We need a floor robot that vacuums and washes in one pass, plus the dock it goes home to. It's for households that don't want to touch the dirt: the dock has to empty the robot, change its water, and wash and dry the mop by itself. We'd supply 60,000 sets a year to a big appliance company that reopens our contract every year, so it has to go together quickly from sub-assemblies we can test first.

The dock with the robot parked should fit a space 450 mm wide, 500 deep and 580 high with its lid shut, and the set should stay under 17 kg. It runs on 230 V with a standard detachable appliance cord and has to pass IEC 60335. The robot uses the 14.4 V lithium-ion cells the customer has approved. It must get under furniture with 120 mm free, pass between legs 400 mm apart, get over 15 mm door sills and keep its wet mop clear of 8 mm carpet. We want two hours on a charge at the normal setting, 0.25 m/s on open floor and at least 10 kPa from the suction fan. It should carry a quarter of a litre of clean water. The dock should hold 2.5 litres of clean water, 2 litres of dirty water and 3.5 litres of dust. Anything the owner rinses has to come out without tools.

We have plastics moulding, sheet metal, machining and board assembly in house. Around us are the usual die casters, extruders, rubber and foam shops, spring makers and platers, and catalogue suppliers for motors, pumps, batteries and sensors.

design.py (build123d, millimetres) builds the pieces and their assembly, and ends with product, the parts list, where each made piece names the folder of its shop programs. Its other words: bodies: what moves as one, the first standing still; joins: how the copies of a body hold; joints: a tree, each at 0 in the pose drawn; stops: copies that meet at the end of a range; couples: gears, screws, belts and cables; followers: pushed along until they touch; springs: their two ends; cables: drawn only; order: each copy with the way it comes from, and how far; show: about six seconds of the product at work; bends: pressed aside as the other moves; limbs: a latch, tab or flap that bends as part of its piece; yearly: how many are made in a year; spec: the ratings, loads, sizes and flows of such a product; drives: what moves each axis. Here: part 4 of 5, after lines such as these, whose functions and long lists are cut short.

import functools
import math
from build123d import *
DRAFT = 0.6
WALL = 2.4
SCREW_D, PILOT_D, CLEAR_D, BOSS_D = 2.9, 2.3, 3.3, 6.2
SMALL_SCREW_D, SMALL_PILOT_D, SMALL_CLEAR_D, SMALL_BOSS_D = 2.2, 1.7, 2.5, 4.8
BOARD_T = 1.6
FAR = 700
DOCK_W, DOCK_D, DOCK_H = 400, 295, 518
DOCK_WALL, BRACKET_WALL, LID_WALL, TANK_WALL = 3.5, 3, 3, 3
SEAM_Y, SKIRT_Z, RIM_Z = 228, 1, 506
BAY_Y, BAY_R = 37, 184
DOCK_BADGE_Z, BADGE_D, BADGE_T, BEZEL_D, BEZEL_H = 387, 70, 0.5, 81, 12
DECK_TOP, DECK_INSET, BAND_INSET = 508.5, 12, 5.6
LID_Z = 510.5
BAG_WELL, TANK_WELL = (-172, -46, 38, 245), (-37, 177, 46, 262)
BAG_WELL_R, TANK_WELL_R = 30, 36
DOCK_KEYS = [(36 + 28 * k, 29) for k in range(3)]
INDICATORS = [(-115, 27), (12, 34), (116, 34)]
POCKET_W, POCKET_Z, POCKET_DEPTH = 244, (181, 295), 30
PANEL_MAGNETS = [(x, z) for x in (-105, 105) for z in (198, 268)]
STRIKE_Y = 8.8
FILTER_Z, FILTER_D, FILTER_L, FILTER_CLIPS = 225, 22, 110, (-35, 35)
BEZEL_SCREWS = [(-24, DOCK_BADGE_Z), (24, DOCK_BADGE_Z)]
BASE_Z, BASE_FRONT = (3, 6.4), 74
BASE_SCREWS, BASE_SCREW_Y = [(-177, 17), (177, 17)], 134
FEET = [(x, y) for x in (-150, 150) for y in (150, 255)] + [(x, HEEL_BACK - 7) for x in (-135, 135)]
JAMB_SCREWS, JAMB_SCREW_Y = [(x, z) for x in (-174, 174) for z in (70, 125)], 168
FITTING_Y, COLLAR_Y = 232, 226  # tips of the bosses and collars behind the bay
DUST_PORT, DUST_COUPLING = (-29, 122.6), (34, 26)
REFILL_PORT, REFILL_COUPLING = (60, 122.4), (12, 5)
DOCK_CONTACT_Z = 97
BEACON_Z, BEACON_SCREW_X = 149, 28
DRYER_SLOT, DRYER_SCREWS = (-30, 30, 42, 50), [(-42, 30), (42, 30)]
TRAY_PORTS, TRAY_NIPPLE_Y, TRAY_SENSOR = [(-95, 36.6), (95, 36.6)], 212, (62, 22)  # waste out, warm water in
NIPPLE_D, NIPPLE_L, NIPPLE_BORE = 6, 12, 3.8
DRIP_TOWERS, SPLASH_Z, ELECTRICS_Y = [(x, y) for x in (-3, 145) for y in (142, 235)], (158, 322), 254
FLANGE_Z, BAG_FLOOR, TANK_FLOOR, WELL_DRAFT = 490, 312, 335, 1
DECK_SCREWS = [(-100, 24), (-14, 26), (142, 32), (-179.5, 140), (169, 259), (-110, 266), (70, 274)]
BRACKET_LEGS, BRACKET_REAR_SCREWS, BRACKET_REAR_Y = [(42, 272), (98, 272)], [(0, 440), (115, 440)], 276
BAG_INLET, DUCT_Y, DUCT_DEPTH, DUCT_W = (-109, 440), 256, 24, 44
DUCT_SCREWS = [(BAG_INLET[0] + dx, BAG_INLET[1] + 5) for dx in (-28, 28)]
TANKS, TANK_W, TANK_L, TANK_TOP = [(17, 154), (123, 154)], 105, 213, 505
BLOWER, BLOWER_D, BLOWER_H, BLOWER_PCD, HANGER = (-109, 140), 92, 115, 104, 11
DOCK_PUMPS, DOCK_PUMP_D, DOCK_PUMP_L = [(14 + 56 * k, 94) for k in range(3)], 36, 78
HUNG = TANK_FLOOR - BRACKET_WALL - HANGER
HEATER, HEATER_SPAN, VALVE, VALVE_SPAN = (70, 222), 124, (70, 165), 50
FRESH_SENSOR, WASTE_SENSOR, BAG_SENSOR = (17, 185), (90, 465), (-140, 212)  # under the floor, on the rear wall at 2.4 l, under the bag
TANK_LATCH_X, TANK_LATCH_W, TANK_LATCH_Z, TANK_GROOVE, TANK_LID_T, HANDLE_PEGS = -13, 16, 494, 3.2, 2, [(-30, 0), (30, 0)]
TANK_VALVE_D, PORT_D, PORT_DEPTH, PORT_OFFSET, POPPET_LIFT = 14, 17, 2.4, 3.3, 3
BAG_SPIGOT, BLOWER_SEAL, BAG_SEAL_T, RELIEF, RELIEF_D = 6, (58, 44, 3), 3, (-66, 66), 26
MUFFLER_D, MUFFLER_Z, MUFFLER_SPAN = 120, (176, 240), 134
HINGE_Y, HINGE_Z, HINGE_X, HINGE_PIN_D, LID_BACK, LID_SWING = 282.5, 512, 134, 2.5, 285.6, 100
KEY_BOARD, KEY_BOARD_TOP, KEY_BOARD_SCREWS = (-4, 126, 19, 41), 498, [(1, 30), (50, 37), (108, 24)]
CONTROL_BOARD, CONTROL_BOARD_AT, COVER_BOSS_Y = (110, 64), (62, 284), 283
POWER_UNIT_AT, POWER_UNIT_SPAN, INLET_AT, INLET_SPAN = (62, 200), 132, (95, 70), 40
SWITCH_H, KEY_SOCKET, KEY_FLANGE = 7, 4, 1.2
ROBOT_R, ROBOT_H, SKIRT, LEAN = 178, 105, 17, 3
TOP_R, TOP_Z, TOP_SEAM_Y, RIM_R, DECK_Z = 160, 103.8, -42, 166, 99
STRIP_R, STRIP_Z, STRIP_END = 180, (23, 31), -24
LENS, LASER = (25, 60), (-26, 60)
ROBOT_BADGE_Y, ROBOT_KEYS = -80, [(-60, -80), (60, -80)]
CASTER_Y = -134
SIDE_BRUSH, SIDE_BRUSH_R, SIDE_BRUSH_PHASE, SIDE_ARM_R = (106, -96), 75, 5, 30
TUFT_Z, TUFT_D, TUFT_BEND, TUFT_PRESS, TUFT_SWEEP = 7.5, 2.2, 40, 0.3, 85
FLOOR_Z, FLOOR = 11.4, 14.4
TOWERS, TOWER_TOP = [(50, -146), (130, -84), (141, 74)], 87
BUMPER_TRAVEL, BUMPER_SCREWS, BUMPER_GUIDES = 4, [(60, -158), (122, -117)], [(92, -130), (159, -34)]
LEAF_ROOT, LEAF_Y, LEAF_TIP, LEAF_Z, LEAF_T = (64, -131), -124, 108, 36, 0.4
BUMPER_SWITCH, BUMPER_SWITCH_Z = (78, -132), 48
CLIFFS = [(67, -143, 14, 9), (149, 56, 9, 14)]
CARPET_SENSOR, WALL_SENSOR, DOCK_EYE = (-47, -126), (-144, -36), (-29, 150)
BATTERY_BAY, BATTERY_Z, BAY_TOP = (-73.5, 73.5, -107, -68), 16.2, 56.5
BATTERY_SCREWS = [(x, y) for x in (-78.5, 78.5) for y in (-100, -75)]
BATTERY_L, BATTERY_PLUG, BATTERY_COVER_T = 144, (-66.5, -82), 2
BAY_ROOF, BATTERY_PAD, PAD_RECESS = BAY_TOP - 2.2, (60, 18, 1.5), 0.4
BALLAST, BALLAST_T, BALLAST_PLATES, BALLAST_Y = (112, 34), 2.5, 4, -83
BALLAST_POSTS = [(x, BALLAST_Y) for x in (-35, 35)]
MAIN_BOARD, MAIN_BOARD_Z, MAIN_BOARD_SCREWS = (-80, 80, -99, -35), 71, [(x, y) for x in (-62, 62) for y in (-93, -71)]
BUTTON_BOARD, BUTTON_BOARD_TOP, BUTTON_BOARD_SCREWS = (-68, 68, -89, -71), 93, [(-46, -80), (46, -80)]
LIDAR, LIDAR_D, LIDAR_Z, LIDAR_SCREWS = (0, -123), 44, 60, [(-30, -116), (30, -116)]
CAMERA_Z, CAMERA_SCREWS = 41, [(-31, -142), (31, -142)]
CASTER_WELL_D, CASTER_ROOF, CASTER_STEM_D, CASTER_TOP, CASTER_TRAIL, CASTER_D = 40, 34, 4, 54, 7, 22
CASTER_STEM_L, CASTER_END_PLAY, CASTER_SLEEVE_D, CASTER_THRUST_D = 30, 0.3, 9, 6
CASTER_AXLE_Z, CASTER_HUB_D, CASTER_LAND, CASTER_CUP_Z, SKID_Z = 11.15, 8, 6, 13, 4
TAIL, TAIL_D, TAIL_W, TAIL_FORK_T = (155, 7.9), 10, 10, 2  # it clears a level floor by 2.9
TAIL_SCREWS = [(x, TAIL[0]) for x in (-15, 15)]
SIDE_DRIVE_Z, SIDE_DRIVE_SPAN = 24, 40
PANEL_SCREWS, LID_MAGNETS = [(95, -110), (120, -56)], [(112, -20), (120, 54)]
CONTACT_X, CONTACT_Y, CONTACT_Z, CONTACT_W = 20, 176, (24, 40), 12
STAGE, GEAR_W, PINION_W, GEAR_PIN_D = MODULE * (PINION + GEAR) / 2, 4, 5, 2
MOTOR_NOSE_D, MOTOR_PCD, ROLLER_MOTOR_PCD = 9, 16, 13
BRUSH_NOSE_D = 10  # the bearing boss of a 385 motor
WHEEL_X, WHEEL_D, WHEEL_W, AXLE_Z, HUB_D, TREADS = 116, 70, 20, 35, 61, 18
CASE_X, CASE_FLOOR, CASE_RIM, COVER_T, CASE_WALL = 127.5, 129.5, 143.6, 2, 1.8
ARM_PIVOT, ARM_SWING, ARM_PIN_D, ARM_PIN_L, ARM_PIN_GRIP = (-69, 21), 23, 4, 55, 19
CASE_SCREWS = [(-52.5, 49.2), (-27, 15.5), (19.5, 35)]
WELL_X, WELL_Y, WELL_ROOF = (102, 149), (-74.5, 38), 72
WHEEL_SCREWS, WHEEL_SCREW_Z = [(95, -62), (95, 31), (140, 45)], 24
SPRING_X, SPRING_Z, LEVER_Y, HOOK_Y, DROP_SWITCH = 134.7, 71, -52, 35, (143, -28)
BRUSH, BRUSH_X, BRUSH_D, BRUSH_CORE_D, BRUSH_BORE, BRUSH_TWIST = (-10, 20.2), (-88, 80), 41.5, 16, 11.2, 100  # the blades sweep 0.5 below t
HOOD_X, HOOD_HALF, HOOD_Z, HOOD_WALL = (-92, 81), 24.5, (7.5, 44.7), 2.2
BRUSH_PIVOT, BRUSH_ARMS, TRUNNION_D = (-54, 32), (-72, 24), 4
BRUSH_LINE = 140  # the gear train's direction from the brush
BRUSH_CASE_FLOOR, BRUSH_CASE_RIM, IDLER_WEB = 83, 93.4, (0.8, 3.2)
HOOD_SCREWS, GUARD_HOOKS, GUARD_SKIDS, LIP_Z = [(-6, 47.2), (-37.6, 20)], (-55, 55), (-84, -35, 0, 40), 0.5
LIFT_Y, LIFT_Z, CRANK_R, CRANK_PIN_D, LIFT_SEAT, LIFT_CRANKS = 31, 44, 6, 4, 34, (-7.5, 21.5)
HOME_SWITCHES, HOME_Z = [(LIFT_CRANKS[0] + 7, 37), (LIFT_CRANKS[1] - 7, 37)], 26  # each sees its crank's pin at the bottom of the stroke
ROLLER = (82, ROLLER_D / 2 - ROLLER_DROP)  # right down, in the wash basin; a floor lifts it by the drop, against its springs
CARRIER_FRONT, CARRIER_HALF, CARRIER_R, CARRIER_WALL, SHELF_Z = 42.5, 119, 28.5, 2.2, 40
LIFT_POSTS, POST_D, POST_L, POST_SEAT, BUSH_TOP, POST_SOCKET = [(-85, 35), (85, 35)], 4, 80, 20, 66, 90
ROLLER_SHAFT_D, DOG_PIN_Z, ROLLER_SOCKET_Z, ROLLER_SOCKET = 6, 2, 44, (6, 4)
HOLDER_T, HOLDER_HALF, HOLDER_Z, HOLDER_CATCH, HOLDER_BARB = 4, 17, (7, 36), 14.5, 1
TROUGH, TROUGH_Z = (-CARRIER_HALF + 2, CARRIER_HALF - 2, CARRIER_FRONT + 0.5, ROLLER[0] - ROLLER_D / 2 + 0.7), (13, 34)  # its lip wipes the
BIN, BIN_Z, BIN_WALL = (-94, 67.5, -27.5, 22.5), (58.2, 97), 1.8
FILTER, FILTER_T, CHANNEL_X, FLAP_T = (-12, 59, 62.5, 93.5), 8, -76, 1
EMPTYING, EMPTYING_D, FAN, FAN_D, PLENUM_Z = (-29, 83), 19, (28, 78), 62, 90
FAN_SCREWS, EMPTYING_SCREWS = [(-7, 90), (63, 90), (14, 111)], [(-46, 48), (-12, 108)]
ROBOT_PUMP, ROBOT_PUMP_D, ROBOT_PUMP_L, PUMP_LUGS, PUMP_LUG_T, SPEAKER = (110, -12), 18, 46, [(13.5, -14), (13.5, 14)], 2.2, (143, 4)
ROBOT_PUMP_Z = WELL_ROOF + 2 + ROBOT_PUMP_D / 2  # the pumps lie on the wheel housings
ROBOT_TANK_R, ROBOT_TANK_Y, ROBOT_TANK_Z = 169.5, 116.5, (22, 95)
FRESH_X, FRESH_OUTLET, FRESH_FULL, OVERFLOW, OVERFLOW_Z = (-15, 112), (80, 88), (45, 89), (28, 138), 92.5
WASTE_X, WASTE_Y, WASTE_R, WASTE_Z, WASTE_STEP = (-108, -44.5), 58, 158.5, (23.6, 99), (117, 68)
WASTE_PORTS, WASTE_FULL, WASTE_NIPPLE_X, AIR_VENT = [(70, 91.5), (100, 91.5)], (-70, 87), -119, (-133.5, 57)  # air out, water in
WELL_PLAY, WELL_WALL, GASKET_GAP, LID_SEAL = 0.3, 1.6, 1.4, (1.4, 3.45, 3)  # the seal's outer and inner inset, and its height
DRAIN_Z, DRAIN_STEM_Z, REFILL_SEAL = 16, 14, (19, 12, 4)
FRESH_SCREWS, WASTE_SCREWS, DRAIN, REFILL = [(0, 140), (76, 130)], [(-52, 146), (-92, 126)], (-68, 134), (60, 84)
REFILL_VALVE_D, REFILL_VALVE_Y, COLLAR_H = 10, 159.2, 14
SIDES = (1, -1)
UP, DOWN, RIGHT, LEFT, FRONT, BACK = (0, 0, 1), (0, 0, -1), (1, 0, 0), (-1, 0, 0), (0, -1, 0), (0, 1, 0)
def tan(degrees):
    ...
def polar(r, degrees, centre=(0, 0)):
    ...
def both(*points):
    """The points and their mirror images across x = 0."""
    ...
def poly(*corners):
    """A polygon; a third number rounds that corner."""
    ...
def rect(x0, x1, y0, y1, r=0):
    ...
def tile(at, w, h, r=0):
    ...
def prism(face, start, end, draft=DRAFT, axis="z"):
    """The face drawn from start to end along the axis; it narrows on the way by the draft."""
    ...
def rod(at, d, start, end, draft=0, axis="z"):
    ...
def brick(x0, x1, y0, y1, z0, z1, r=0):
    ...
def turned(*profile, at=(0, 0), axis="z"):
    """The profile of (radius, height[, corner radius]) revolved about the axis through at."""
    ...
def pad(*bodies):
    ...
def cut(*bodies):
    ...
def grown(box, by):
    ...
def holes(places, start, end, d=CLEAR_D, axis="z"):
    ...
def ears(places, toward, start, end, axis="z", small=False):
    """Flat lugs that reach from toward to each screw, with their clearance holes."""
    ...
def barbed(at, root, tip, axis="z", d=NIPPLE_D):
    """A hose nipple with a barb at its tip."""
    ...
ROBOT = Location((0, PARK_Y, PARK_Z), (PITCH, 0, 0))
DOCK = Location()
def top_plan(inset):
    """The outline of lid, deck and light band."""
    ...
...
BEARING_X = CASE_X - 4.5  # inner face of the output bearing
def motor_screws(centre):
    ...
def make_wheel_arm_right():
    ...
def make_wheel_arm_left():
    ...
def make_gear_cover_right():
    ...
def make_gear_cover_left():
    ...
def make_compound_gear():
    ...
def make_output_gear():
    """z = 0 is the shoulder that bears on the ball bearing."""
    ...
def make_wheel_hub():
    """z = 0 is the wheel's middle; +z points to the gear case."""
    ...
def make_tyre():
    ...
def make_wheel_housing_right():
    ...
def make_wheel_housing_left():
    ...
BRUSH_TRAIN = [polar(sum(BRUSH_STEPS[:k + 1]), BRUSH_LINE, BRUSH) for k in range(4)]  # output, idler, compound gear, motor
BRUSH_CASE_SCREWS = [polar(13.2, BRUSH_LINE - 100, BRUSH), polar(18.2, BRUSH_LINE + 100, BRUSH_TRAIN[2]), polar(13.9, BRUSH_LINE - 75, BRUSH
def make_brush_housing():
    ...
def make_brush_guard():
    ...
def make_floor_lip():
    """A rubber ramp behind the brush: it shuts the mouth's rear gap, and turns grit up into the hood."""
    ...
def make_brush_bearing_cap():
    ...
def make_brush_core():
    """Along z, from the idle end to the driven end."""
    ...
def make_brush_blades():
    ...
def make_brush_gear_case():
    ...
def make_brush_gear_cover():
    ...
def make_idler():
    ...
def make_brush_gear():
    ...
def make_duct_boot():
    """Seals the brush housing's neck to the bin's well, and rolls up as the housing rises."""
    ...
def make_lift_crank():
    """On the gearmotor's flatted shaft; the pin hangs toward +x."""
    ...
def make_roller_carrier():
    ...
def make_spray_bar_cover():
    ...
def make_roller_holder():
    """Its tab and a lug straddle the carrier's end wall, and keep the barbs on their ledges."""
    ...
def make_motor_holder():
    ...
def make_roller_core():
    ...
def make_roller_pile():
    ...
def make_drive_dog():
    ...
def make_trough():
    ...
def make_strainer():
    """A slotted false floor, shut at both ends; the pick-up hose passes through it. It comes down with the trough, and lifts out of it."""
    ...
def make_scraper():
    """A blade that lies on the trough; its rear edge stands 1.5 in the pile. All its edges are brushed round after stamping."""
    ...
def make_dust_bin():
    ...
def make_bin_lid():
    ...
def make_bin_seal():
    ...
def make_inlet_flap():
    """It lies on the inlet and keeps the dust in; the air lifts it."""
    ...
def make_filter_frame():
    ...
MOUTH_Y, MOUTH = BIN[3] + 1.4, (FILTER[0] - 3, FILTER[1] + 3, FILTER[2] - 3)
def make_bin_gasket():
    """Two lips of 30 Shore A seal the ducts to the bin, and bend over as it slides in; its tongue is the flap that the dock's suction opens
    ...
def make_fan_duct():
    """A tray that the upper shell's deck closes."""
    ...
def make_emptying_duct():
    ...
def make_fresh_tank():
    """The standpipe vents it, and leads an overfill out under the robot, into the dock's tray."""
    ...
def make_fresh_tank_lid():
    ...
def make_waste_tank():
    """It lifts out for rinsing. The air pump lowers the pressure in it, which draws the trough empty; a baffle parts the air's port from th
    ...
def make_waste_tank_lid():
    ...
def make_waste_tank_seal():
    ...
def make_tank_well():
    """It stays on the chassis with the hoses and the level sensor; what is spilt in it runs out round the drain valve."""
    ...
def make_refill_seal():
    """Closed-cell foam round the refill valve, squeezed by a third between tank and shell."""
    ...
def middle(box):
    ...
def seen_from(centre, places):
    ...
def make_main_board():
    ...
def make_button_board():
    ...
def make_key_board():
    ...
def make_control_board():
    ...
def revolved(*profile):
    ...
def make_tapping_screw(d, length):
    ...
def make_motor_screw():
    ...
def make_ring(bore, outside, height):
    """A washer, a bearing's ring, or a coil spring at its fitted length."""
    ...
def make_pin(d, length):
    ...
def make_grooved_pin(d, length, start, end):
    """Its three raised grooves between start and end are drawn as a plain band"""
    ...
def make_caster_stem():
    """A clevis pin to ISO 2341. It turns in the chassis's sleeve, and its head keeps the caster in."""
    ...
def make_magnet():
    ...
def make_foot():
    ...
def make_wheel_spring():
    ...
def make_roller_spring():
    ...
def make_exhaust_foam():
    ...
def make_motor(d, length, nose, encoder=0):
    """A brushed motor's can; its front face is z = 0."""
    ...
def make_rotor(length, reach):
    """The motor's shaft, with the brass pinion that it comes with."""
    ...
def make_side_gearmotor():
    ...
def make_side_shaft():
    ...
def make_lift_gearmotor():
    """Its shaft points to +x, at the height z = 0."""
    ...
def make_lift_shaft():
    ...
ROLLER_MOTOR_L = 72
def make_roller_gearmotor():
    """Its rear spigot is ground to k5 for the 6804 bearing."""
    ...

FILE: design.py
def make_roller_shaft():
    with BuildPart() as part:
        pad(rod((0, 0), ROLLER_SHAFT_D, -11, 8), rod((0, 0), 8.8, -12.9, -11))
        holes([(0, DOG_PIN_Z)], -4, 4, GEAR_PIN_D, "x")
    return part.part


def make_roller_plug():
    """The gearmotor's lead ends in it; it mates as the holder clicks up."""
    (y, z), x, top = ROLLER, -CARRIER_HALF - HOLDER_T, HOLDER_Z[1]
    with BuildPart() as part:
        pad(brick(x - 5, x, y - 3, y + 3, z - 4, top), rod(ROLLER, 5.06, x, x + HOLDER_T - 0.2, 0, "x"), brick(x - 4.2, x - 0.8, y - 2.4, y + 2.4, top, top + 6))
        chamfer(part.faces().sort_by(Axis.Z)[-1].edges(), 1)
    return part.part


def make_roller_socket():
    y, x, low = ROLLER[0], -CARRIER_HALF - HOLDER_T, HOLDER_Z[1] + 0.2
    with BuildPart() as part:
        pad(brick(x - 6, x, y - 5.5, y + 5.5, low, low + 14), prism(tile((y, ROLLER_SOCKET_Z), *[v + 0.08 for v in ROLLER_SOCKET]), x, x + 2.3, 0, "x"))
        cut(brick(x - 4.4, x - 0.6, y - 2.6, y + 2.6, low, low + 7))
    return part.part


FAN_H, FAN_OUTLET = 23, (FAN[0] + 36, FAN[1] - 17)


def make_fan():
    low = PLENUM_Z - FAN_H
    with BuildPart() as part:
        pad(rod(FAN, FAN_D, low, PLENUM_Z), brick(FAN[0], FAN_OUTLET[0], FAN_OUTLET[1] - 11, FAN_OUTLET[1] + 11, low, PLENUM_Z - 3))
        ears(FAN_SCREWS, lambda p: FAN, PLENUM_Z - 2, PLENUM_Z)
        cut(rod(FAN, FAN_D - 3, low + 11, PLENUM_Z - 1.5), rod(FAN, 24, low + 11, PLENUM_Z), brick(FAN[0], FAR, FAN_OUTLET[1] - 9, FAN_OUTLET[1] + 9, low + 11, PLENUM_Z - 4.5),
            rod(FAN, 3.06, low + 2, low + 11), rod(FAN, 6, low + 2, low + 4.1))
    return part.part


def make_impeller():
    with BuildPart() as part:
        pad(rod((0, 0), 5.8, 2.1, 4), rod((0, 0), 3, 4, 16), rod((0, 0), FAN_D - 7, 11.4, 12.6))
        pad([prism(poly((11, 0), (11.8, -0.6), polar(27, 40), polar(27, 42)), 12.6, 20.5, 0).rotate(Axis.Z, 40 * k) for k in range(9)])
    return part.part


def pump_body(d, length, axis, nipple):
    """A motor with a pump head, and two barbed nipples toward +y."""
    pad(rod(axis, d - 2, -length / 2, 0, 0, "y"), prism(tile(axis, d, d, d / 4), -4, length / 2, 0, "y"))
    pad([barbed(p, length / 2, length / 2 + 2 * nipple, "y", nipple) for p in pair(axis, d / 2)])


DOCK_PUMP_AXIS, ROBOT_NIPPLE_D = (0, 7 - DOCK_PUMP_D / 2), 4


def make_dock_pump():
    """It hangs by its lugs under z = 0."""
    with BuildPart() as part:
        pump_body(DOCK_PUMP_D, DOCK_PUMP_L, DOCK_PUMP_AXIS, NIPPLE_D)
        ears(pair((0, 0), DOCK_PUMP_D + 10), lambda p: (0, 0), -2.2, 0)
    return part.part


def make_robot_pump():
    with BuildPart() as part:
        pump_body(ROBOT_PUMP_D, ROBOT_PUMP_L, (0, 0), ROBOT_NIPPLE_D)
        ears(PUMP_LUGS, lambda p: (0, p[1]), -PUMP_LUG_T / 2, PUMP_LUG_T / 2)
    return part.part


def make_lidar_base():
    with BuildPart() as part:
        pad(rod(LIDAR, LIDAR_D, LIDAR_Z, 81))
        ears(LIDAR_SCREWS, lambda p: LIDAR, LIDAR_Z, LIDAR_Z + 2.4)
        cut(rod(LIDAR, 8.06, 70, 81), rod(LIDAR, 12, 70, 72.1))
    return part.part


def make_lidar_head():
    with BuildPart() as part:
        pad(turned((0, 70.1), (5.9, 70.1), (5.9, 72), (4, 72), (4, 81.3), (18, 81.3), (18, 95, 1.5), (0, 95)))
        cut([rod((x, 88.5), 8, -20, -14, 0, "y") for x in (-5, 5)])
    return part.part


def make_camera():
    with BuildPart() as part:
        pad(prism(rect(-36, 36, CAMERA_Z, 71, 3), -158, -147, 0, "y"), rod(LENS, 14, -158, -162, 0, "y"), rod(LASER, 8, -158, -162, 0, "y"))
        ears(CAMERA_SCREWS, lambda p: (p[0], -150), CAMERA_Z, CAMERA_Z + 2.4)
        cut(rod(LENS, 9, -162, -161, 0, "y"))
    return part.part


def make_eye(w, d, h):
    """A small optical sensor: a lug at the origin, and a body toward -y."""
    with BuildPart() as part:
        pad(brick(-w / 2, w / 2, -4 - d, -4, 0, h, 1))
        ears([(0, 0)], lambda p: (0, -5), 0, 2.4)
    return part.part


def make_cliff_sensor():
    w, h = CLIFFS[0][2:]
    with BuildPart() as part:
        pad(brick(-w / 2, w / 2, -h / 2, h / 2, 0, 9))
        holes(pair((0, 0), 6), 0, 1, 3.5)
    return part.part


def make_carpet_sensor():
    return revolved((0, -2.2), (6.4, -2.2), (6.4, 0), (8, 0), (8, 10), (0, 10))


def make_speaker():
    with BuildPart() as part:
        pad(turned((0, -5), (7, -5), (7, -2), (13.5, 0), (13.5, 3), (0, 2)))
        ears(pair((0, 0), 36, True), lambda p: (0, p[1] / 2), -2.2, 0)
    return part.part


def make_battery():
    """Eight 18650 cells in a sleeve take 130 of its length; the protection board and a keyed socket lie in the end beyond them."""
    with BuildPart() as part:
        pad(prism(tile((0, 18.75), 37.5, 37.5, 9), -BATTERY_L / 2, BATTERY_L / 2, 0, "x"))
        socket = seen_from(middle(BATTERY_BAY), [BATTERY_PLUG])[0]
        cut(prism(tile(socket, 7.6, 10.6), 40, 32.5, 0), prism(tile(socket, 9.6, 13.6), 40, 36.5, 0))
    return part.part


def make_battery_plug():
    """It sits in the bay's roof, and mates as the battery is pushed in."""
    with BuildPart() as part:
        pad(prism(tile(BATTERY_PLUG, 7, 10), BATTERY_Z + 32.5, BAY_TOP + 5.5, 0), prism(tile(BATTERY_PLUG, 9, 13), BAY_ROOF - 1.2, BAY_ROOF, 0))
        chamfer(part.faces().sort_by(Axis.Z)[0].edges(), 1.2)
    return part.part


def make_valve(d, flange, length, stem):
    """A poppet valve that is bonded into a tank's wall from z = 0 up; its flange and stem stay outside. A negative stem lies in a recess.

    Its spring shuts it, but it is drawn open and in one piece
    """
    with BuildPart() as part:
        pad(rod((0, 0), d, 0, length))
        if flange:
            pad(rod((0, 0), d + 2, 0, -flange))
        if stem > 0:
            pad(rod((0, 0), 3, 0, -stem))
        if stem < 0:
            cut(turned((0, 0), (2.6, 0), (1.8, 1), (1.8, -stem), (0, -stem)))
        holes(pair((0, 0), d / 2 + 1.2), -flange, length, 3)
    return part.part


def make_refill_valve():
    """The dock's nozzle seals in its socket. It is drawn open"""
    r = REFILL_VALVE_D / 2
    return revolved((3.9, 0), (r, 0), (r, 13), (1.6, 13), (1.6, 7.5), (3, 7.5), (3, 1.2))


def make_relief_valve():
    """It lets air into the bag's well when bag or duct is blocked."""
    r = RELIEF_D / 2
    return revolved((0, 3), (r - 3, 3), (r - 3, -12), (r, -12), (r, -2), (r + 1.5, -2), (r + 1.5, 0), (r, 0), (r, 5), (0, 5))


def make_bulkhead():
    """Bonded into the fresh tank's wall, with a nipple on each side."""
    with BuildPart() as part:
        pad(rod((0, 0), 8, 0, 1.5), rod((0, 0), 5, 0, -2), barbed((0, 0), 1.5, 9.5, d=ROBOT_NIPPLE_D), barbed((0, 0), -2, -8, d=ROBOT_NIPPLE_D))
        holes([(0, 0)], -8, 9.5, 2.4)
    return part.part


def make_hose_clip():
    """A ring of spring wire. The hose's end under it is left out"""
    return make_ring(NIPPLE_D, NIPPLE_D + 3, 1.5)


def make_hose_connector():
    return revolved((1.5, -9), (2.4, -9), (2.8, -6), (2.6, -6), (2.6, 0), (4, 0), (4, 1.5), (2.7, 1.5), (2.7, 7), (3.1, 7), (2.5, 10), (1.5, 10))


def make_filter_pleats():
    x0, x1, z0, z1 = grown(FILTER, -1.75)
    back, folds = BIN[3] - 1.8, 24
    zigzag = [(x0 + (x1 - x0) * k / (2 * folds), back - 4.8 * (k % 2)) for k in range(2 * folds + 1)]
    with BuildPart() as part:
        pad(prism(poly(*zigzag, *[(x, y - 1.6) for x, y in zigzag[::-1]]), z0, z1, 0))
    return part.part


def make_switch():
    """A tact switch's case."""
    with BuildPart() as part:
        pad(brick(-3, 3, -3, 3, 0, 3.5))
        cut(rod((0, 0), 3.5, 1.5, 3.5), rod((0, 0), 4.6, 1.5, 2.8))
    return part.part


def make_plunger():
    return revolved((0, 1.8), (2.2, 1.8), (2.2, 2.8), (1.7, 2.8), (1.7, SWITCH_H), (0, SWITCH_H))


def make_blower():
    top = HANGER - 0.7 * BLOWER_SEAL[2]
    with BuildPart() as part:
        pad(turned((0, -BLOWER_H), (28, -BLOWER_H, 4), (28, -48), (BLOWER_D / 2, -44, 3), (BLOWER_D / 2, 0), (27, 4), (27, top), (23, top), (23, -6), (0, -6)))
        ears(seen_from(BLOWER, blower_screws()), lambda p: (p[0] * 0.8, p[1] * 0.8), -2.4, 0)
        cut([brick(38, 50, -6, 6, -36, -20).rotate(Axis.Z, 30 * k) for k in range(12)])
    return part.part


HEATER_NIPPLE, VALVE_NIPPLE_Z = (38, -22), -38


def make_heater():
    with BuildPart() as part:
        pad(prism(tile((0, -14), 36, 40, 8), -52, 52, 0, "x"), [barbed(p, -17, -17 - NIPPLE_L, "y") for p in both(HEATER_NIPPLE)], rod((0, 0), 16, -34, -40))
        ears(pair((0, 0), HEATER_SPAN), lambda p: (0, 0), -2.4, 0)
    return part.part


def make_water_valve():
    """Two valves on one inlet, each with its own coil; without current both are shut."""
    with BuildPart() as part:
        pad([brick(s * 0.5, s * 20, -14, 14, -30, 4, 2) for s in SIDES], brick(-20, 20, -9, 9, -46, -30, 4))
        pad([barbed((0, VALVE_NIPPLE_Z), s * 20, s * (20 + NIPPLE_L), "x") for s in SIDES], barbed((0, VALVE_NIPPLE_Z), 9, 9 + NIPPLE_L, "y"))
        ears(pair((0, 0), VALVE_SPAN, True), lambda p: (0, 0), -2.4, 0)
    return part.part


def make_flat_sensor():
    with BuildPart() as part:
        pad(brick(-10, 10, -5, 5, -5, 0, 1))
    return part.part


def make_water_filter():
    r, half = FILTER_D / 2, FILTER_L / 2
    return revolved((1.5, -half - 9), (3, -half - 9), (3, -half), (r, -half, 3), (r, half, 3), (3, half), (3, half + 9), (1.5, half + 9))


def make_dryer():
    with BuildPart() as part:
        pad(prism(rect(-35, 35, 12, 58, 5), FITTING_Y, FITTING_Y + 42, 0, "y"), prism(rect(*grown(DRYER_SLOT, 1.5), 2), FITTING_Y, niche_y(0, DOCK_WALL) + 0.2, 0, "y"))
        ears(DRYER_SCREWS, lambda p: (0, p[1]), FITTING_Y, FITTING_Y + 2.4, "y")
        cut(prism(rect(*DRYER_SLOT, 1), 220, FITTING_Y + 15, 0, "y"), rod((0, 35), 34, FITTING_Y + 36, FITTING_Y + 42, 0, "y"))
    return part.part


def make_beacon():
    with BuildPart() as part:
        pad(prism(tile((0, BEACON_Z), 39, 7.2, 2), niche_y(0) + 0.2, FITTING_Y, 0, "y"), prism(tile((0, BEACON_Z), 44, 12, 2), FITTING_Y - 4, FITTING_Y + 6, 0, "y"))
        ears(both((BEACON_SCREW_X, BEACON_Z)), lambda p: (0, p[1]), FITTING_Y, FITTING_Y + 2.4, "y")
    return part.part


def make_power_unit():
    with BuildPart() as part:
        pad(prism(tile(POWER_UNIT_AT, POWER_UNIT_SPAN - 12, 70, 4), ELECTRICS_Y - 4, ELECTRICS_Y + 36, 0, "y"))
        ears(pair(POWER_UNIT_AT, POWER_UNIT_SPAN), lambda p: POWER_UNIT_AT, ELECTRICS_Y, ELECTRICS_Y + 2.4, "y")
    return part.part


def make_inlet():
    """IEC 60320 C14."""
    with BuildPart() as part:
        pad(prism(tile(INLET_AT, 27.5, 20.5, 2), DOCK_D, COVER_BOSS_Y - 12, 0, "y"))
        ears(pair(INLET_AT, INLET_SPAN), lambda p: INLET_AT, COVER_BOSS_Y - 2.4, COVER_BOSS_Y, "y")
        x, z = INLET_AT
        cut(prism(poly((x - 12, z - 8), (x + 12, z - 8), (x + 12, z + 3), (x + 7, z + 8), (x - 7, z + 8), (x - 12, z + 3)), DOCK_D, DOCK_D - 17, 0, "y"))
        pad([prism(tile((x + dx, z + dz), 2, 4), DOCK_D - 17, DOCK_D - 3, 0, "y") for dx, dz in ((-7, -2), (7, -2), (0, 2))])
    return part.part


def make_light_strip():
    with BuildPart() as part:
        pad(prism(top_plan(11.5) - top_plan(14.5), 0, 9, 0))
        cut(behind(DOCK_D - 60))
    return part.part


def make_dust_bag():
    x0, x1, y0, y1 = grown(BAG_WELL, -4)
    y0 += BAG_SPIGOT  # room to draw the collar off its spigot
    low, top = BAG_FLOOR + 6, RIM_Z - 2
    with BuildPart() as part:
        pad(brick(x0, x1, y0, y1, low, top, BAG_WELL_R - 2))
        fillet(part.edges().group_by(Axis.Z)[-1] + part.edges().group_by(Axis.Z)[0], 22)
        room = brick(x0 + 1, x1 - 1, y0 + 1, y1 - 1, low + 1, top - 1, BAG_WELL_R - 3)
        cut(room.fillet(21, room.edges().group_by(Axis.Z)[-1] + room.edges().group_by(Axis.Z)[0]))
        pad(prism(rect(x0 + 14, x1 - 14, top - 45, top, 4), y0 + 0.2, y0 + 1.4, 0, "y"))  # the welded hem
        holes([BAG_INLET], y1 - 2, y1 + 1, DUST_COUPLING[1] + 1, "y")
    return part.part


def make_bag_collar():
    face = BAG_WELL[3] - 4
    with BuildPart() as part:
        pad(prism(tile((BAG_INLET[0], BAG_INLET[1] - 10), 62, 88, 6), face, face + 1.5, 0, "y"), rod(BAG_INLET, 36, face, face + 2.7, 0, "y"))
        holes([BAG_INLET], face, face + 3, DUST_COUPLING[1] - 1.3, "y")  # its ring seal is stretched over the spigot
    return part.part


# ================================================================ places
def facing(point, out):
    return Plane(point, z_dir=out).location

def axial(side, x, at, spin=0):
    """In the robot: a piece whose z axis points outward on that side, and whose y axis points to the rear."""
    return ROBOT * Plane((side * x, *at), x_dir=(0, 0, -side), z_dir=(side, 0, 0)).location * Rot(0, 0, spin)


def on_robot(x, y, z, spin=0):
    return ROBOT * Location((x, y, z), (0, 0, spin))


def side_brush_place(side):
    return on_robot(side * SIDE_BRUSH[0], SIDE_BRUSH[1], TUFT_Z, side * SIDE_BRUSH_PHASE)


def tuft_place(side, k):
    """The ramp's rail sweeps the outer tuft of each parked brush aside."""
    return side_brush_place(side) * Rot(0, 0, 120 * k) * Rot(0, side * TUFT_SWEEP * (k == side % 3), 0)


def lift_place(k):
    """The roller's lift drive (0) and the brush's (1) face each other."""
    return on_robot(LIFT_CRANKS[k], LIFT_Y, LIFT_Z, 180 * k)


def at_z(places, z):
    return [(x, y, z) for x, y in places]


def at_y(places, y):
    return [(x, y, z) for x, z in places]


def at_x(places, x):
    return [(x, y, z) for y, z in places]


KEY_PLACES = [on_robot(*p, BUTTON_BOARD_TOP) for p in ROBOT_KEYS] + [Pos(*p, KEY_BOARD_TOP) for p in DOCK_KEYS]
WASHERS = at_z(BALLAST_POSTS, BAY_TOP + BALLAST_T * BALLAST_PLATES) + at_z(both(*BUMPER_GUIDES), STRIP_Z[1] + 0.2)
STRAP_Z = BRUSH_PIVOT[1] + TRUNNION_D / 2 + 0.15
WELL_BACK = TANK_WELL[3] + BRACKET_WALL - (FLANGE_Z + WALL - WASTE_SENSOR[1]) * tan(WELL_DRAFT)


def on_bay_wall(x, z, grow):
    """On the niche's face (grow 0) or its back, looking at the niche's middle."""
    y = niche_y(x, grow)
    return Plane((x, y, z), x_dir=UP, z_dir=(-x, BAY_Y - y, 0)).location


def on_front_wall(at, y, top):
    """On a robot tank's drafted front wall, looking in."""
    return ROBOT * Plane((at[0], y + (top - at[1]) * tan(DRAFT), at[1]), x_dir=RIGHT, z_dir=(0, 1, tan(DRAFT))).location


LEVEL_PLACES = [Pos(*FRESH_SENSOR, TANK_FLOOR - BRACKET_WALL), Location((WASTE_SENSOR[0], WELL_BACK, WASTE_SENSOR[1]), (90 - WELL_DRAFT, 0, 0)), on_bay_wall(*TRAY_SENSOR, DOCK_WALL),
                on_front_wall(FRESH_FULL, ROBOT_TANK_Y, ROBOT_TANK_Z[1]), on_front_wall(WASTE_FULL, WASTE_Y - WELL_PLAY - WELL_WALL, WASTE_Z[1])]
GASKET_PLACES = [on_bay_wall(x, z, 0) for x, z in TRAY_PORTS] + [ROBOT * facing((WASTE_X[0] - GASKET_GAP + (WASTE_Z[1] - z) * tan(DRAFT), y, z), (1, 0, tan(DRAFT))) for y, z in WASTE_PORTS]
# The dock's hose nipples: the copy, the tip, and the way that it points.
PUMP_NIPPLES = [(f"Dock pump-{k}", (x, y - DOCK_PUMP_L / 2 - NIPPLE_L, HUNG + DOCK_PUMP_AXIS[1]), FRONT) for k, at in enumerate(DOCK_PUMPS, 1) for x, y in pair(at, DOCK_PUMP_D / 2)]
DOCK_NIPPLES = [
    *PUMP_NIPPLES,
    *[("Water heater-1", (HEATER[0] + x, HEATER[1] - 17 - NIPPLE_L, HUNG + z), FRONT) for x, z in both(HEATER_NIPPLE)],
    *[("Water valve-1", (VALVE[0] + s * (20 + NIPPLE_L), VALVE[1], HUNG + VALVE_NIPPLE_Z), (s, 0, 0)) for s in SIDES],
    ("Water valve-1", (VALVE[0], VALVE[1] + 9 + NIPPLE_L, HUNG + VALVE_NIPPLE_Z), BACK),
    *[("Tank bracket-1", (*p, TANK_FLOOR - BRACKET_WALL - 13), DOWN) for p in tank_nipples()],
    *[("Dock housing-1", (x, TRAY_NIPPLE_Y, z), BACK) for x, z in TRAY_PORTS],
    *[("Water filter-1", (s * (FILTER_L / 2 + 9), POCKET_DEPTH - FILTER_D / 2, FILTER_Z), (s, 0, 0)) for s in SIDES],
]
REFILL_BEARING = math.degrees(math.asin(REFILL[0] / (ROBOT_TANK_R + 1)))
WHEEL_SIDES = {"right": 1, "left": -1}

# Screws by kind and by what they hold: the frame, the points under their heads, and the way that the heads look.
SCREWS = {
    "Screw": {
        "bezel": (DOCK, at_y(BEZEL_SCREWS, DOCK_WALL), BACK),
        "strikes": (DOCK, at_y(PANEL_MAGNETS, STRIKE_Y), FRONT),
        "dock contacts": (DOCK, at_y(both((CONTACT_X, DOCK_CONTACT_Z)), FITTING_Y + DOCK_CONTACT["t"]), BACK),
        "beacon and dryer": (DOCK, at_y(both((BEACON_SCREW_X, BEACON_Z)) + DRYER_SCREWS, FITTING_Y + 2.4), BACK),
        "base": (DOCK, at_y(BASE_SCREWS, BASE_SCREW_Y + WALL), BACK),
        "deck": (DOCK, at_z(DECK_SCREWS, FLANGE_Z), DOWN),
        "blower": (DOCK, at_z(blower_screws(), BAG_FLOOR - BRACKET_WALL - HANGER - 2.4), DOWN),
        "muffler": (DOCK, at_z(pair(BLOWER, MUFFLER_SPAN, True), BAG_FLOOR - BRACKET_WALL - HANGER - WALL), DOWN),
        "plumbing": (DOCK, at_z(plumbing_screws()[:6], HUNG - 2.2) + at_z(plumbing_screws()[6:], HUNG - 2.4), DOWN),
        "bracket": (DOCK, at_y(BRACKET_LEGS, POCKET_DEPTH), FRONT),
        "dust duct": (DOCK, at_y(DUCT_SCREWS, DUCT_Y + 2.2), BACK),
        "drip tray": (DOCK, at_z(DRIP_TOWERS, HUNG - 2.2), DOWN),
        "dock electrics": (DOCK, at_y(control_board_screws(), ELECTRICS_Y + BOARD_T) + at_y(pair(POWER_UNIT_AT, POWER_UNIT_SPAN), ELECTRICS_Y + 2.4), BACK),
        "inlet": (DOCK, at_y(pair(INLET_AT, INLET_SPAN), COVER_BOSS_Y - 2.4), FRONT),
        "rear cover": (DOCK, at_y(JAMB_SCREWS, JAMB_SCREW_Y + 2.2) + at_y(BRACKET_REAR_SCREWS, BRACKET_REAR_Y + 2.2), BACK),
        "ballast": (ROBOT, [(x, y, z + 0.5) for x, y, z in WASHERS[:2]], UP),
        "bumper guides": (ROBOT, [(x, y, z + 0.5) for x, y, z in WASHERS[2:]], UP),
        "tail fork": (ROBOT, at_z(TAIL_SCREWS, FLOOR_Z - TAIL_FORK_T), DOWN),
        "home switches": (ROBOT, at_z(HOME_SWITCHES, HOME_Z + 2.4), UP),
        "pumps": (ROBOT, at_z(both(*robot_pump_screws()), ROBOT_PUMP_Z + PUMP_LUG_T / 2), UP),
        "side drives": (ROBOT, at_z(side_drive_screws(), SIDE_DRIVE_Z + 2.4), UP),
        "wheel housings": (ROBOT, at_z(both(*WHEEL_SCREWS), WHEEL_SCREW_Z + 2.4), UP),
        **{f"{name} hub": (ROBOT, [(s * (BEARING_X - 9.5), 0, AXLE_Z)], (-s, 0, 0)) for name, s in WHEEL_SIDES.items()},
        "switches": (ROBOT, at_z(both(DROP_SWITCH), DROP_SWITCH_Z) + at_z(both(BUMPER_SWITCH), BUMPER_SWITCH_Z + 2.4), UP),
        "brush case": (ROBOT, at_x(HOOD_SCREWS, BRUSH_CASE_FLOOR), RIGHT),
        "straps": (ROBOT, at_z([q for p in brush_stands() for q in pair(p, 14, True)], STRAP_Z + 1), UP),
        "leaf springs": (ROBOT, at_z(both(LEAF_ROOT), LEAF_Z + LEAF_T), UP),
        "sensors": (ROBOT, at_z(LIDAR_SCREWS, LIDAR_Z + 2.4) + at_z(CAMERA_SCREWS + [DOCK_EYE], CAMERA_Z + 2.4), UP),
        "tanks": (ROBOT, at_z(FRESH_SCREWS + WASTE_SCREWS, FLOOR_Z), DOWN),
        "main board": (ROBOT, at_z(MAIN_BOARD_SCREWS, MAIN_BOARD_Z + BOARD_T), UP),
        "under the deck": (ROBOT, at_z(FAN_SCREWS, PLENUM_Z - 2) + at_z(EMPTYING_SCREWS + pair(SPEAKER, 36, True), 87.8) + at_z([WALL_SENSOR], 87.6), DOWN),
        "upper shell": (ROBOT, at_z(both(*TOWERS), TOWER_TOP - 2.2), DOWN),
        "bumper": (ROBOT, at_z(both(*BUMPER_SCREWS), STRIP_Z[1] - 2), DOWN),
        "battery cover": (ROBOT, at_z(BATTERY_SCREWS, BATTERY_Z - BATTERY_COVER_T), DOWN),
    },
    "Small screw": {
        "key board": (DOCK, at_z(KEY_BOARD_SCREWS, KEY_BOARD_TOP - BOARD_T), DOWN),
        **{f"{name} gear cover": (ROBOT, at_x(CASE_SCREWS, s * (CASE_RIM + COVER_T)), (s, 0, 0)) for name, s in WHEEL_SIDES.items()},
        "brush cover": (ROBOT, at_x(BRUSH_CASE_SCREWS, BRUSH_CASE_RIM + COVER_T), RIGHT),
        "lift drives": (ROBOT, at_z(lift_screws(), LIFT_SEAT + 1.6), UP),
        "top panel": (ROBOT, at_z(both(*PANEL_SCREWS), DECK_Z - 5.6), DOWN),
        "button board": (ROBOT, at_z(BUTTON_BOARD_SCREWS, BUTTON_BOARD_TOP - BOARD_T), DOWN),
        **{f"{name} side brush": (side_brush_place(s), [(0, 0, -0.5)], DOWN) for name, s in WHEEL_SIDES.items()},
    },
    "Motor screw": {
        **{f"{name} motor": (ROBOT, at_x(motor_screws(TRAIN[3]), s * CASE_FLOOR), (s, 0, 0)) for name, s in WHEEL_SIDES.items()},
        "brush motor": (ROBOT, at_x(motor_screws(BRUSH_TRAIN[3]), BRUSH_CASE_FLOOR), RIGHT),
        "roller motor": (ROBOT, at_x(pair(ROLLER, ROLLER_MOTOR_PCD), -CARRIER_HALF - WALL), LEFT),
    },
}


def screw_places(kind):
    return [frame * facing(p, out) for frame, points, out in SCREWS[kind].values() for p in points]


WHEEL_MOTOR_L, BRUSH_MOTOR_L = 19, 38
BRUSH_MIDDLE = sum(BRUSH_X) / 2

if __name__ == "__main__":
    screw, small_screw, motor_screw = make_tapping_screw(SCREW_D, 9.5), make_tapping_screw(SMALL_SCREW_D, 6.5), make_motor_screw()
    washer, magnet, foot, badge = make_ring(3.2, 7, 0.5), make_magnet(), make_foot(), make_badge()
    key, switch, plunger, indicator = make_button(), make_switch(), make_plunger(), make_indicator()
    dock_tank, tank_lid, port_seal, port_gasket, bag_seal, hose_clip = make_dock_tank(), make_tank_lid(), make_port_seal(), make_port_gasket(), make_bag_seal(), make_hose_clip()
    dock_pump, dock_contact, level_sensor, handle = make_dock_pump(), make_dock_contact(), make_flat_sensor(), make_tank_handle()
    hinge_pin, arm_pin = make_grooved_pin(HINGE_PIN_D, 20, 10, 19.5), make_grooved_pin(ARM_PIN_D, ARM_PIN_L, (ARM_PIN_L - ARM_PIN_GRIP) / 2, (ARM_PIN_L + ARM_PIN_GRIP) / 2)
    gear_pin, post = make_pin(GEAR_PIN_D, 18), make_pin(POST_D, POST_L)
    wheel_motor, wheel_rotor = make_motor(32, WHEEL_MOTOR_L, MOTOR_NOSE_D, 5), make_rotor(WHEEL_MOTOR_L, CASE_RIM - 0.3 - CASE_X)
    gear, output_gear, hub, tyre, wheel_spring = make_compound_gear(), make_output_gear(), make_wheel_hub(), make_tyre(), make_wheel_spring()
    inner_688, outer_688, inner_6804, outer_6804 = make_ring(8, 10.6, 5), make_ring(10.6, 16, 5), make_ring(20, 23.8, 7), make_ring(23.8, 32, 7)
    side_motor, side_shaft, side_brush, tuft = make_side_gearmotor(), make_side_shaft(), make_side_brush(), make_tuft()
    lift_motor, lift_shaft, crank, strap, roller_spring = make_lift_gearmotor(), make_lift_shaft(), make_lift_crank(), make_pivot_strap(), make_roller_spring()
    ballast, robot_contact, limit_switch, cliff_sensor = make_ballast_plate(), make_robot_contact(), make_eye(6, 11, 7), make_cliff_sensor()
    robot_pump = make_robot_pump()
    lid_magnet_z = DECK_Z + WALL - 3

    assembly = Compound(children=[
        DOCK * make_dock_housing(),  # Dock housing-1
        DOCK * make_rear_cover(),  # Rear cover-1
        DOCK * make_base(),  # Base-1
        *[Pos(*p, BASE_Z[0]) * foot for p in FEET],  # Foot
        DOCK * make_ramp(),  # Ramp-1
        DOCK * make_wash_tray(),  # Wash tray-1
        DOCK * make_front_panel(),  # Front panel-1
        Location((0, 0, DOCK_BADGE_Z), (90, 0, 0)) * make_badge_bezel(),  # Badge bezel-1
        Location((0, BADGE_T - BEZEL_H, DOCK_BADGE_Z), (90, 0, 0)) * badge,  # Badge-1
        on_robot(0, ROBOT_BADGE_Y, TOP_Z - BADGE_T) * badge,  # Badge-2
        DOCK * make_tank_bracket(),  # Tank bracket-1
        DOCK * make_deck(),  # Deck-1
        DOCK * make_light_band(),  # Light band-1
        Pos(0, 0, FLANGE_Z + WALL) * make_light_strip(),  # Light strip-1
        *[Pos(*p, DECK_TOP) * indicator for p in INDICATORS],  # Indicator
        Pos(*middle(KEY_BOARD), KEY_BOARD_TOP - BOARD_T) * make_key_board(),  # Key board-1
        *[place * switch for place in KEY_PLACES],  # Tact switch
        *[place * plunger for place in KEY_PLACES],  # Switch plunger
        *[place * Pos(0, 0, SWITCH_H + KEY_SOCKET) * key for place in KEY_PLACES],  # Button
        DOCK * make_dock_lid(),  # Dock lid-1
        *[Pos(0, 0, z) * bag_seal for z in (LID_Z + 0.2 - BAG_SEAL_T, FLANGE_Z + WALL)],  # Bag seal
        *[facing((s * (HINGE_X + 0.5), HINGE_Y, HINGE_Z), (s, 0, 0)) * hinge_pin for s in SIDES],  # Hinge pin
        *[Location((*p, 0), (0, 0, spin)) * dock_tank for p, spin in zip(TANKS, (180, 0))],  # Dock tank
        *[Location((*p, 0), (0, 0, spin)) * tank_lid for p, spin in zip(TANKS, (180, 0))],  # Tank lid
        *[Pos(*p, TANK_TOP + TANK_LID_T) * handle for p in TANKS],  # Tank handle
        Pos(*TANKS[0], TANK_FLOOR) * make_valve(TANK_VALVE_D, 0, 14, -POPPET_LIFT),  # Tank valve-1
        Pos(*TANKS[1], TANK_FLOOR) * make_riser(),  # Riser-1
        Pos(*RELIEF, BAG_FLOOR - BRACKET_WALL) * make_relief_valve(),  # Relief valve-1
        DOCK * make_drip_tray(),  # Drip tray-1
        DOCK * make_sump_filter(),  # Sump filter-1
        *[place * port_gasket for place in GASKET_PLACES],  # Port gasket
        *[facing(tip, way) * Pos(0, 0, -5.5) * hose_clip for _, tip, way in DOCK_NIPPLES],  # Hose clip
        *[Pos(*p, TANK_FLOOR) * port_seal for p in TANKS],  # Port seal
        *[place * level_sensor for place in LEVEL_PLACES],  # Level sensor
        Pos(*BAG_SENSOR, BAG_FLOOR - BRACKET_WALL) * make_flat_sensor(),  # Bag sensor-1
        DOCK * make_dust_bag(),  # Dust bag-1
        DOCK * make_bag_collar(),  # Bag collar-1
        Pos(*BLOWER, BAG_FLOOR - BRACKET_WALL - HANGER) * make_blower(),  # Dust blower-1
        Pos(*BLOWER, BAG_FLOOR - BRACKET_WALL - BLOWER_SEAL[2]) * make_blower_seal(),  # Blower seal-1
        Pos(*BLOWER) * make_blower_housing(),  # Blower housing-1
        Pos(*BLOWER, MUFFLER_Z[1] + WALL) * make_blower_foam(),  # Blower foam-1
        DOCK * make_dust_duct(),  # Dust duct-1
        DOCK * make_duct_plate(),  # Duct plate-1
        DOCK * make_dust_coupling(),  # Dust coupling-1
        DOCK * make_refill_coupling(),  # Refill coupling-1
        facing((REFILL_PORT[0], COLLAR_Y + 2, REFILL_PORT[1]), BACK) * make_hose_connector(),  # Hose connector-1
        *[Location((*p, HUNG), (0, 0, 180)) * dock_pump for p in DOCK_PUMPS],  # Dock pump
        Pos(*HEATER, HUNG) * make_heater(),  # Water heater-1
        Pos(*VALVE, HUNG) * make_water_valve(),  # Water valve-1
        facing((0, POCKET_DEPTH - FILTER_D / 2, FILTER_Z), RIGHT) * make_water_filter(),  # Water filter-1
        DOCK * make_dryer(),  # Dryer-1
        DOCK * make_beacon(),  # Homing beacon-1
        *[Plane((s * CONTACT_X, FITTING_Y + DOCK_CONTACT["t"], DOCK_CONTACT_Z + DOCK_CONTACT_HOLE[0]), x_dir=DOWN, z_dir=FRONT).location * dock_contact for s in SIDES],  # Dock contact
        Plane((CONTROL_BOARD_AT[0], ELECTRICS_Y, CONTROL_BOARD_AT[1]), x_dir=LEFT, z_dir=BACK).location * make_control_board(),  # Control board-1
        DOCK * make_power_unit(),  # Power unit-1
        DOCK * make_inlet(),  # Mains inlet-1
        ROBOT * make_chassis(),  # Chassis-1
        ROBOT * make_upper_shell(),  # Upper shell-1
        ROBOT * make_top_panel(),  # Top panel-1
        ROBOT * make_top_lid(),  # Top lid-1
        ROBOT * make_lidar_window(),  # Lidar window-1
        ROBOT * make_bumper(),  # Bumper-1
        ROBOT * make_bumper_strip(),  # Bumper strip-1
        ROBOT * make_camera_window(),  # Camera window-1
        on_robot(LEAF_ROOT[0], LEAF_ROOT[1] - LEAF_HOLE[0], LEAF_Z, 90) * make_leaf_spring_right(),  # Leaf spring right-1
        on_robot(-LEAF_ROOT[0], LEAF_ROOT[1] - LEAF_HOLE[0], LEAF_Z, 90) * make_leaf_spring_left(),  # Leaf spring left-1
        *[on_robot(*p, DROP_SWITCH_Z) * Rot(0, 180, 0) * limit_switch for p in both(DROP_SWITCH)],  # Limit switch
        *[on_robot(*p, BUMPER_SWITCH_Z) * limit_switch for p in both(BUMPER_SWITCH)],  # Limit switch
        *[on_robot(*p, HOME_Z) * limit_switch for p in HOME_SWITCHES],  # Limit switch
        *[on_robot(s * x, y, FLOOR, 90 * (w < h)) * cliff_sensor for x, y, w, h in CLIFFS for s in SIDES],  # Cliff sensor
        on_robot(*CARPET_SENSOR, FLOOR) * make_carpet_sensor(),  # Carpet sensor-1
        on_robot(*WALL_SENSOR, 90, 90) * Rot(180, 0, 0) * make_eye(14, 8, 8),  # Wall sensor-1
        on_robot(*DOCK_EYE, CAMERA_Z, 180) * make_eye(10, 10, 16),  # Docking receiver-1
        ROBOT * make_camera(),  # Camera module-1
        ROBOT * make_lidar_base(),  # Lidar base-1
        on_robot(*LIDAR, 0) * make_lidar_head(),  # Lidar head-1
        on_robot(*SPEAKER, 90) * make_speaker(),  # Speaker-1
        on_robot(*middle(BATTERY_BAY), BATTERY_Z) * make_battery(),  # Battery-1
        ROBOT * make_battery_plug(),  # Battery plug-1
        on_robot(*middle(BATTERY_BAY), BAY_ROOF + PAD_RECESS - BATTERY_PAD[2]) * make_battery_pad(),  # Battery pad-1
        on_robot(0, 0, BATTERY_Z - BATTERY_COVER_T) * make_battery_cover(),  # Battery cover-1
        *[on_robot(0, BALLAST_Y, BAY_TOP + BALLAST_T * k) * ballast for k in range(BALLAST_PLATES)],  # Ballast plate
        on_robot(*middle(MAIN_BOARD), MAIN_BOARD_Z) * make_main_board(),  # Main board-1
        on_robot(*middle(BUTTON_BOARD), BUTTON_BOARD_TOP - BOARD_T) * make_button_board(),  # Button board-1
        *[ROBOT * Plane((s * CONTACT_X, CONTACT_Y + ROBOT_CONTACT["t"], CONTACT_Z[0]), x_dir=UP, z_dir=FRONT).location * robot_contact for s in SIDES],  # Robot contact
        on_robot(0, CASTER_Y, 0) * make_caster_fork(),  # Caster fork-1
        on_robot(0, CASTER_Y, CASTER_TOP + CASTER_END_PLAY) * make_caster_stem(),  # Caster stem-1
        axial(1, 0, (CASTER_Y + CASTER_TRAIL, CASTER_AXLE_Z)) * make_caster_roller(),  # Caster roller-1
        axial(1, -15, (CASTER_Y + CASTER_TRAIL, CASTER_AXLE_Z)) * make_grooved_pin(3, 30, 21.5, 29.5),  # Caster pin-1
        ROBOT * make_tail_fork(),  # Tail fork-1
        axial(1, 0, TAIL) * make_tail_roller(),  # Tail roller-1

        ROBOT * make_wheel_housing_right(),  # Wheel housing right-1
        ROBOT * make_wheel_housing_left(),  # Wheel housing left-1
        ROBOT * make_wheel_arm_right(),  # Wheel arm right-1
        ROBOT * make_wheel_arm_left(),  # Wheel arm left-1
        ROBOT * make_gear_cover_right(),  # Gear cover right-1
        ROBOT * make_gear_cover_left(),  # Gear cover left-1
        *[axial(s, (sum(WELL_X) - ARM_PIN_L) / 2, ARM_PIVOT) * arm_pin for s in SIDES],  # Arm pin
        *[axial(s, CASE_X, TRAIN[3]) * wheel_motor for s in SIDES],  # Wheel motor
        *[axial(s, CASE_X, TRAIN[3]) * wheel_rotor for s in SIDES],  # Wheel rotor
        *[axial(s, CASE_X + 0.05, p) * gear_pin for s in SIDES for p in TRAIN[1:3]],  # Gear pin
        axial(1, -9, TAIL) * gear_pin,  # Gear pin-5
        axial(1, ROLLER_MOTOR_L + 1 - CARRIER_HALF + DOG_PIN_Z, ROLLER) * facing((-9, 0, 0), RIGHT) * gear_pin,  # Gear pin-6
        *[axial(s, CASE_FLOOR + 4.8, TRAIN[2]) * gear for s in SIDES],  # First gear
        *[axial(s, CASE_FLOOR + 0.3, TRAIN[1]) * gear for s in SIDES],  # Second gear
        *[axial(s, BEARING_X + 5, TRAIN[0]) * output_gear for s in SIDES],  # Output gear
        *[axial(s, BEARING_X, TRAIN[0]) * inner_688 for s in SIDES],  # Wheel bearing inner
        *[axial(s, BEARING_X, TRAIN[0]) * outer_688 for s in SIDES],  # Wheel bearing outer
        *[axial(s, WHEEL_X, TRAIN[0]) * hub for s in SIDES],  # Wheel hub
        *[axial(s, WHEEL_X, TRAIN[0]) * tyre for s in SIDES],  # Tyre
        *[ROBOT * facing((s * SPRING_X, LEVER_Y, SPRING_Z), BACK) * wheel_spring for s in SIDES],  # Wheel spring
        *[on_robot(*p, 0) * side_motor for p in both(SIDE_BRUSH)],  # Side gearmotor
        *[side_brush_place(s) * side_shaft for s in SIDES],  # Side shaft
        *[side_brush_place(s) * side_brush for s in SIDES],  # Side brush
        *[tuft_place(s, k) * tuft for s in SIDES for k in range(3)],  # Bristle tuft
        ROBOT * make_brush_housing(),  # Brush housing-1
        ROBOT * make_brush_guard(),  # Brush guard-1
        ROBOT * make_floor_lip(),  # Floor lip-1
        ROBOT * make_brush_bearing_cap(),  # Brush bearing cap-1
        axial(1, BRUSH_MIDDLE, BRUSH, BRUSH_LINE) * make_brush_core(),  # Brush core-1
        axial(1, BRUSH_MIDDLE, BRUSH, BRUSH_LINE) * make_brush_blades(),  # Brush blades-1
        ROBOT * make_brush_gear_case(),  # Brush gear case-1
        ROBOT * make_brush_gear_cover(),  # Brush gear cover-1
        axial(1, HOOD_X[1], BRUSH_TRAIN[3]) * make_motor(27.7, BRUSH_MOTOR_L, BRUSH_NOSE_D),  # Brush motor-1
        axial(1, HOOD_X[1], BRUSH_TRAIN[3], BRUSH_LINE) * make_rotor(BRUSH_MOTOR_L, BRUSH_CASE_RIM - 0.5 - HOOD_X[1]),  # Brush rotor-1
        axial(1, BRUSH_CASE_FLOOR + 0.5, BRUSH_TRAIN[2], BRUSH_LINE) * gear,  # First gear-3
        axial(1, BRUSH_CASE_FLOOR + 0.3, BRUSH_TRAIN[1], BRUSH_LINE) * make_idler(),  # Idler-1
        axial(1, BRUSH_CASE_FLOOR + 0.3, BRUSH, BRUSH_LINE) * make_brush_gear(),  # Brush gear-1
        axial(1, HOOD_X[1] + 0.1, BRUSH_TRAIN[2]) * make_pin(GEAR_PIN_D, 14),  # Brush gear pin-1
        axial(1, HOOD_X[1] - 3, BRUSH_TRAIN[1]) * make_pin(GEAR_PIN_D, 10),  # Idler pin-1
        ROBOT * make_duct_boot(),  # Duct boot-1
        *[on_robot(*p, STRAP_Z, 90) * strap for p in brush_stands()],  # Pivot strap
        *[lift_place(k) * lift_motor for k in range(2)],  # Lift gearmotor
        *[lift_place(k) * Rot(0, 90, 0) * lift_shaft for k in range(2)],  # Lift shaft
        *[lift_place(k) * Rot(0, 90, 0) * crank for k in range(2)],  # Lift crank
        *[on_robot(*p, FLOOR) * post for p in LIFT_POSTS],  # Guide post
        *[on_robot(*p, BUSH_TOP) * roller_spring for p in LIFT_POSTS],  # Roller spring
        ROBOT * make_roller_carrier(),  # Roller carrier-1
        ROBOT * make_spray_bar_cover(),  # Spray bar cover-1
        ROBOT * make_roller_holder(),  # Roller holder-1
        ROBOT * make_motor_holder(),  # Motor holder-1
        ROBOT * make_roller_plug(),  # Roller plug-1
        ROBOT * make_roller_socket(),  # Roller socket-1
        ROBOT * make_trough(),  # Trough-1
        ROBOT * make_strainer(),  # Strainer-1
        on_robot(0, 0, TROUGH_Z[1]) * make_scraper(),  # Scraper-1
        axial(1, -CARRIER_HALF, ROLLER) * make_roller_gearmotor(),  # Roller gearmotor-1
        axial(1, ROLLER_MOTOR_L + 1 - CARRIER_HALF, ROLLER) * make_roller_shaft(),  # Roller shaft-1
        axial(1, ROLLER_MOTOR_L + 1 - CARRIER_HALF, ROLLER) * make_drive_dog(),  # Drive dog-1
        *[axial(s, CARRIER_HALF - 9, ROLLER) * inner_6804 for s in SIDES],  # Roller bearing inner
        *[axial(s, CARRIER_HALF - 9, ROLLER) * outer_6804 for s in SIDES],  # Roller bearing outer
        axial(1, 0, ROLLER) * make_roller_core(),  # Roller core-1
        axial(1, 0, ROLLER) * make_roller_pile(),  # Roller pile-1
        ROBOT * make_dust_bin(),  # Dust bin-1
        ROBOT * make_bin_lid(),  # Bin lid-1
        on_robot(0, 0, BIN_Z[1] - LID_SEAL[2]) * make_bin_seal(),  # Bin seal-1
        ROBOT * make_inlet_flap(),  # Inlet flap-1
        ROBOT * make_filter_frame(),  # Filter frame-1
        ROBOT * make_filter_pleats(),  # Filter pleats-1
        ROBOT * Location((0, MOUTH_Y, 0), (90, 0, 0)) * make_bin_gasket(),  # Bin gasket-1
        ROBOT * make_fan_duct(),  # Fan duct-1
        ROBOT * make_emptying_duct(),  # Emptying duct-1
        ROBOT * make_fan(),  # Suction fan-1
        on_robot(*FAN, PLENUM_Z - FAN_H) * make_impeller(),  # Fan impeller-1
        ROBOT * Plane((*FAN_OUTLET, PLENUM_Z - 13), x_dir=BACK, z_dir=RIGHT).location * make_exhaust_foam(),  # Exhaust foam-1
        ROBOT * make_fresh_tank(),  # Fresh tank-1
        ROBOT * make_fresh_tank_lid(),  # Fresh tank lid-1
        ROBOT * facing((REFILL[0], REFILL_VALVE_Y, REFILL[1]), FRONT) * make_refill_valve(),  # Refill valve-1
        ROBOT * facing((FRESH_OUTLET[0], ROBOT_TANK_Y, FRESH_OUTLET[1]), FRONT) * make_bulkhead(),  # Bulkhead-1
        ROBOT * Rot(0, 0, -REFILL_BEARING) * Location((0, ROBOT_TANK_R - 0.85, REFILL[1]), ((LEAN - DRAFT) / 2 - 90, 0, 0)) * make_refill_seal(),  # Refill seal-1
        ROBOT * make_waste_tank(),  # Waste tank-1
        ROBOT * make_waste_tank_lid(),  # Waste tank lid-1
        on_robot(0, 0, WASTE_Z[1] - LID_SEAL[2]) * make_waste_tank_seal(),  # Waste tank seal-1
        ROBOT * make_tank_well(),  # Tank well-1
        on_robot(*DRAIN, DRAIN_Z) * make_valve(10, 1, 9.4, DRAIN_Z - DRAIN_STEM_Z),  # Drain valve-1
        *[on_robot(s * ROBOT_PUMP[0], ROBOT_PUMP[1], ROBOT_PUMP_Z) * Rot(0, 90 - 90 * s, 0) * robot_pump for s in SIDES],  # Robot pump
        *[facing(p, FRONT) * magnet for p in at_y(PANEL_MAGNETS, STRIKE_Y - 2.5)],  # Magnet
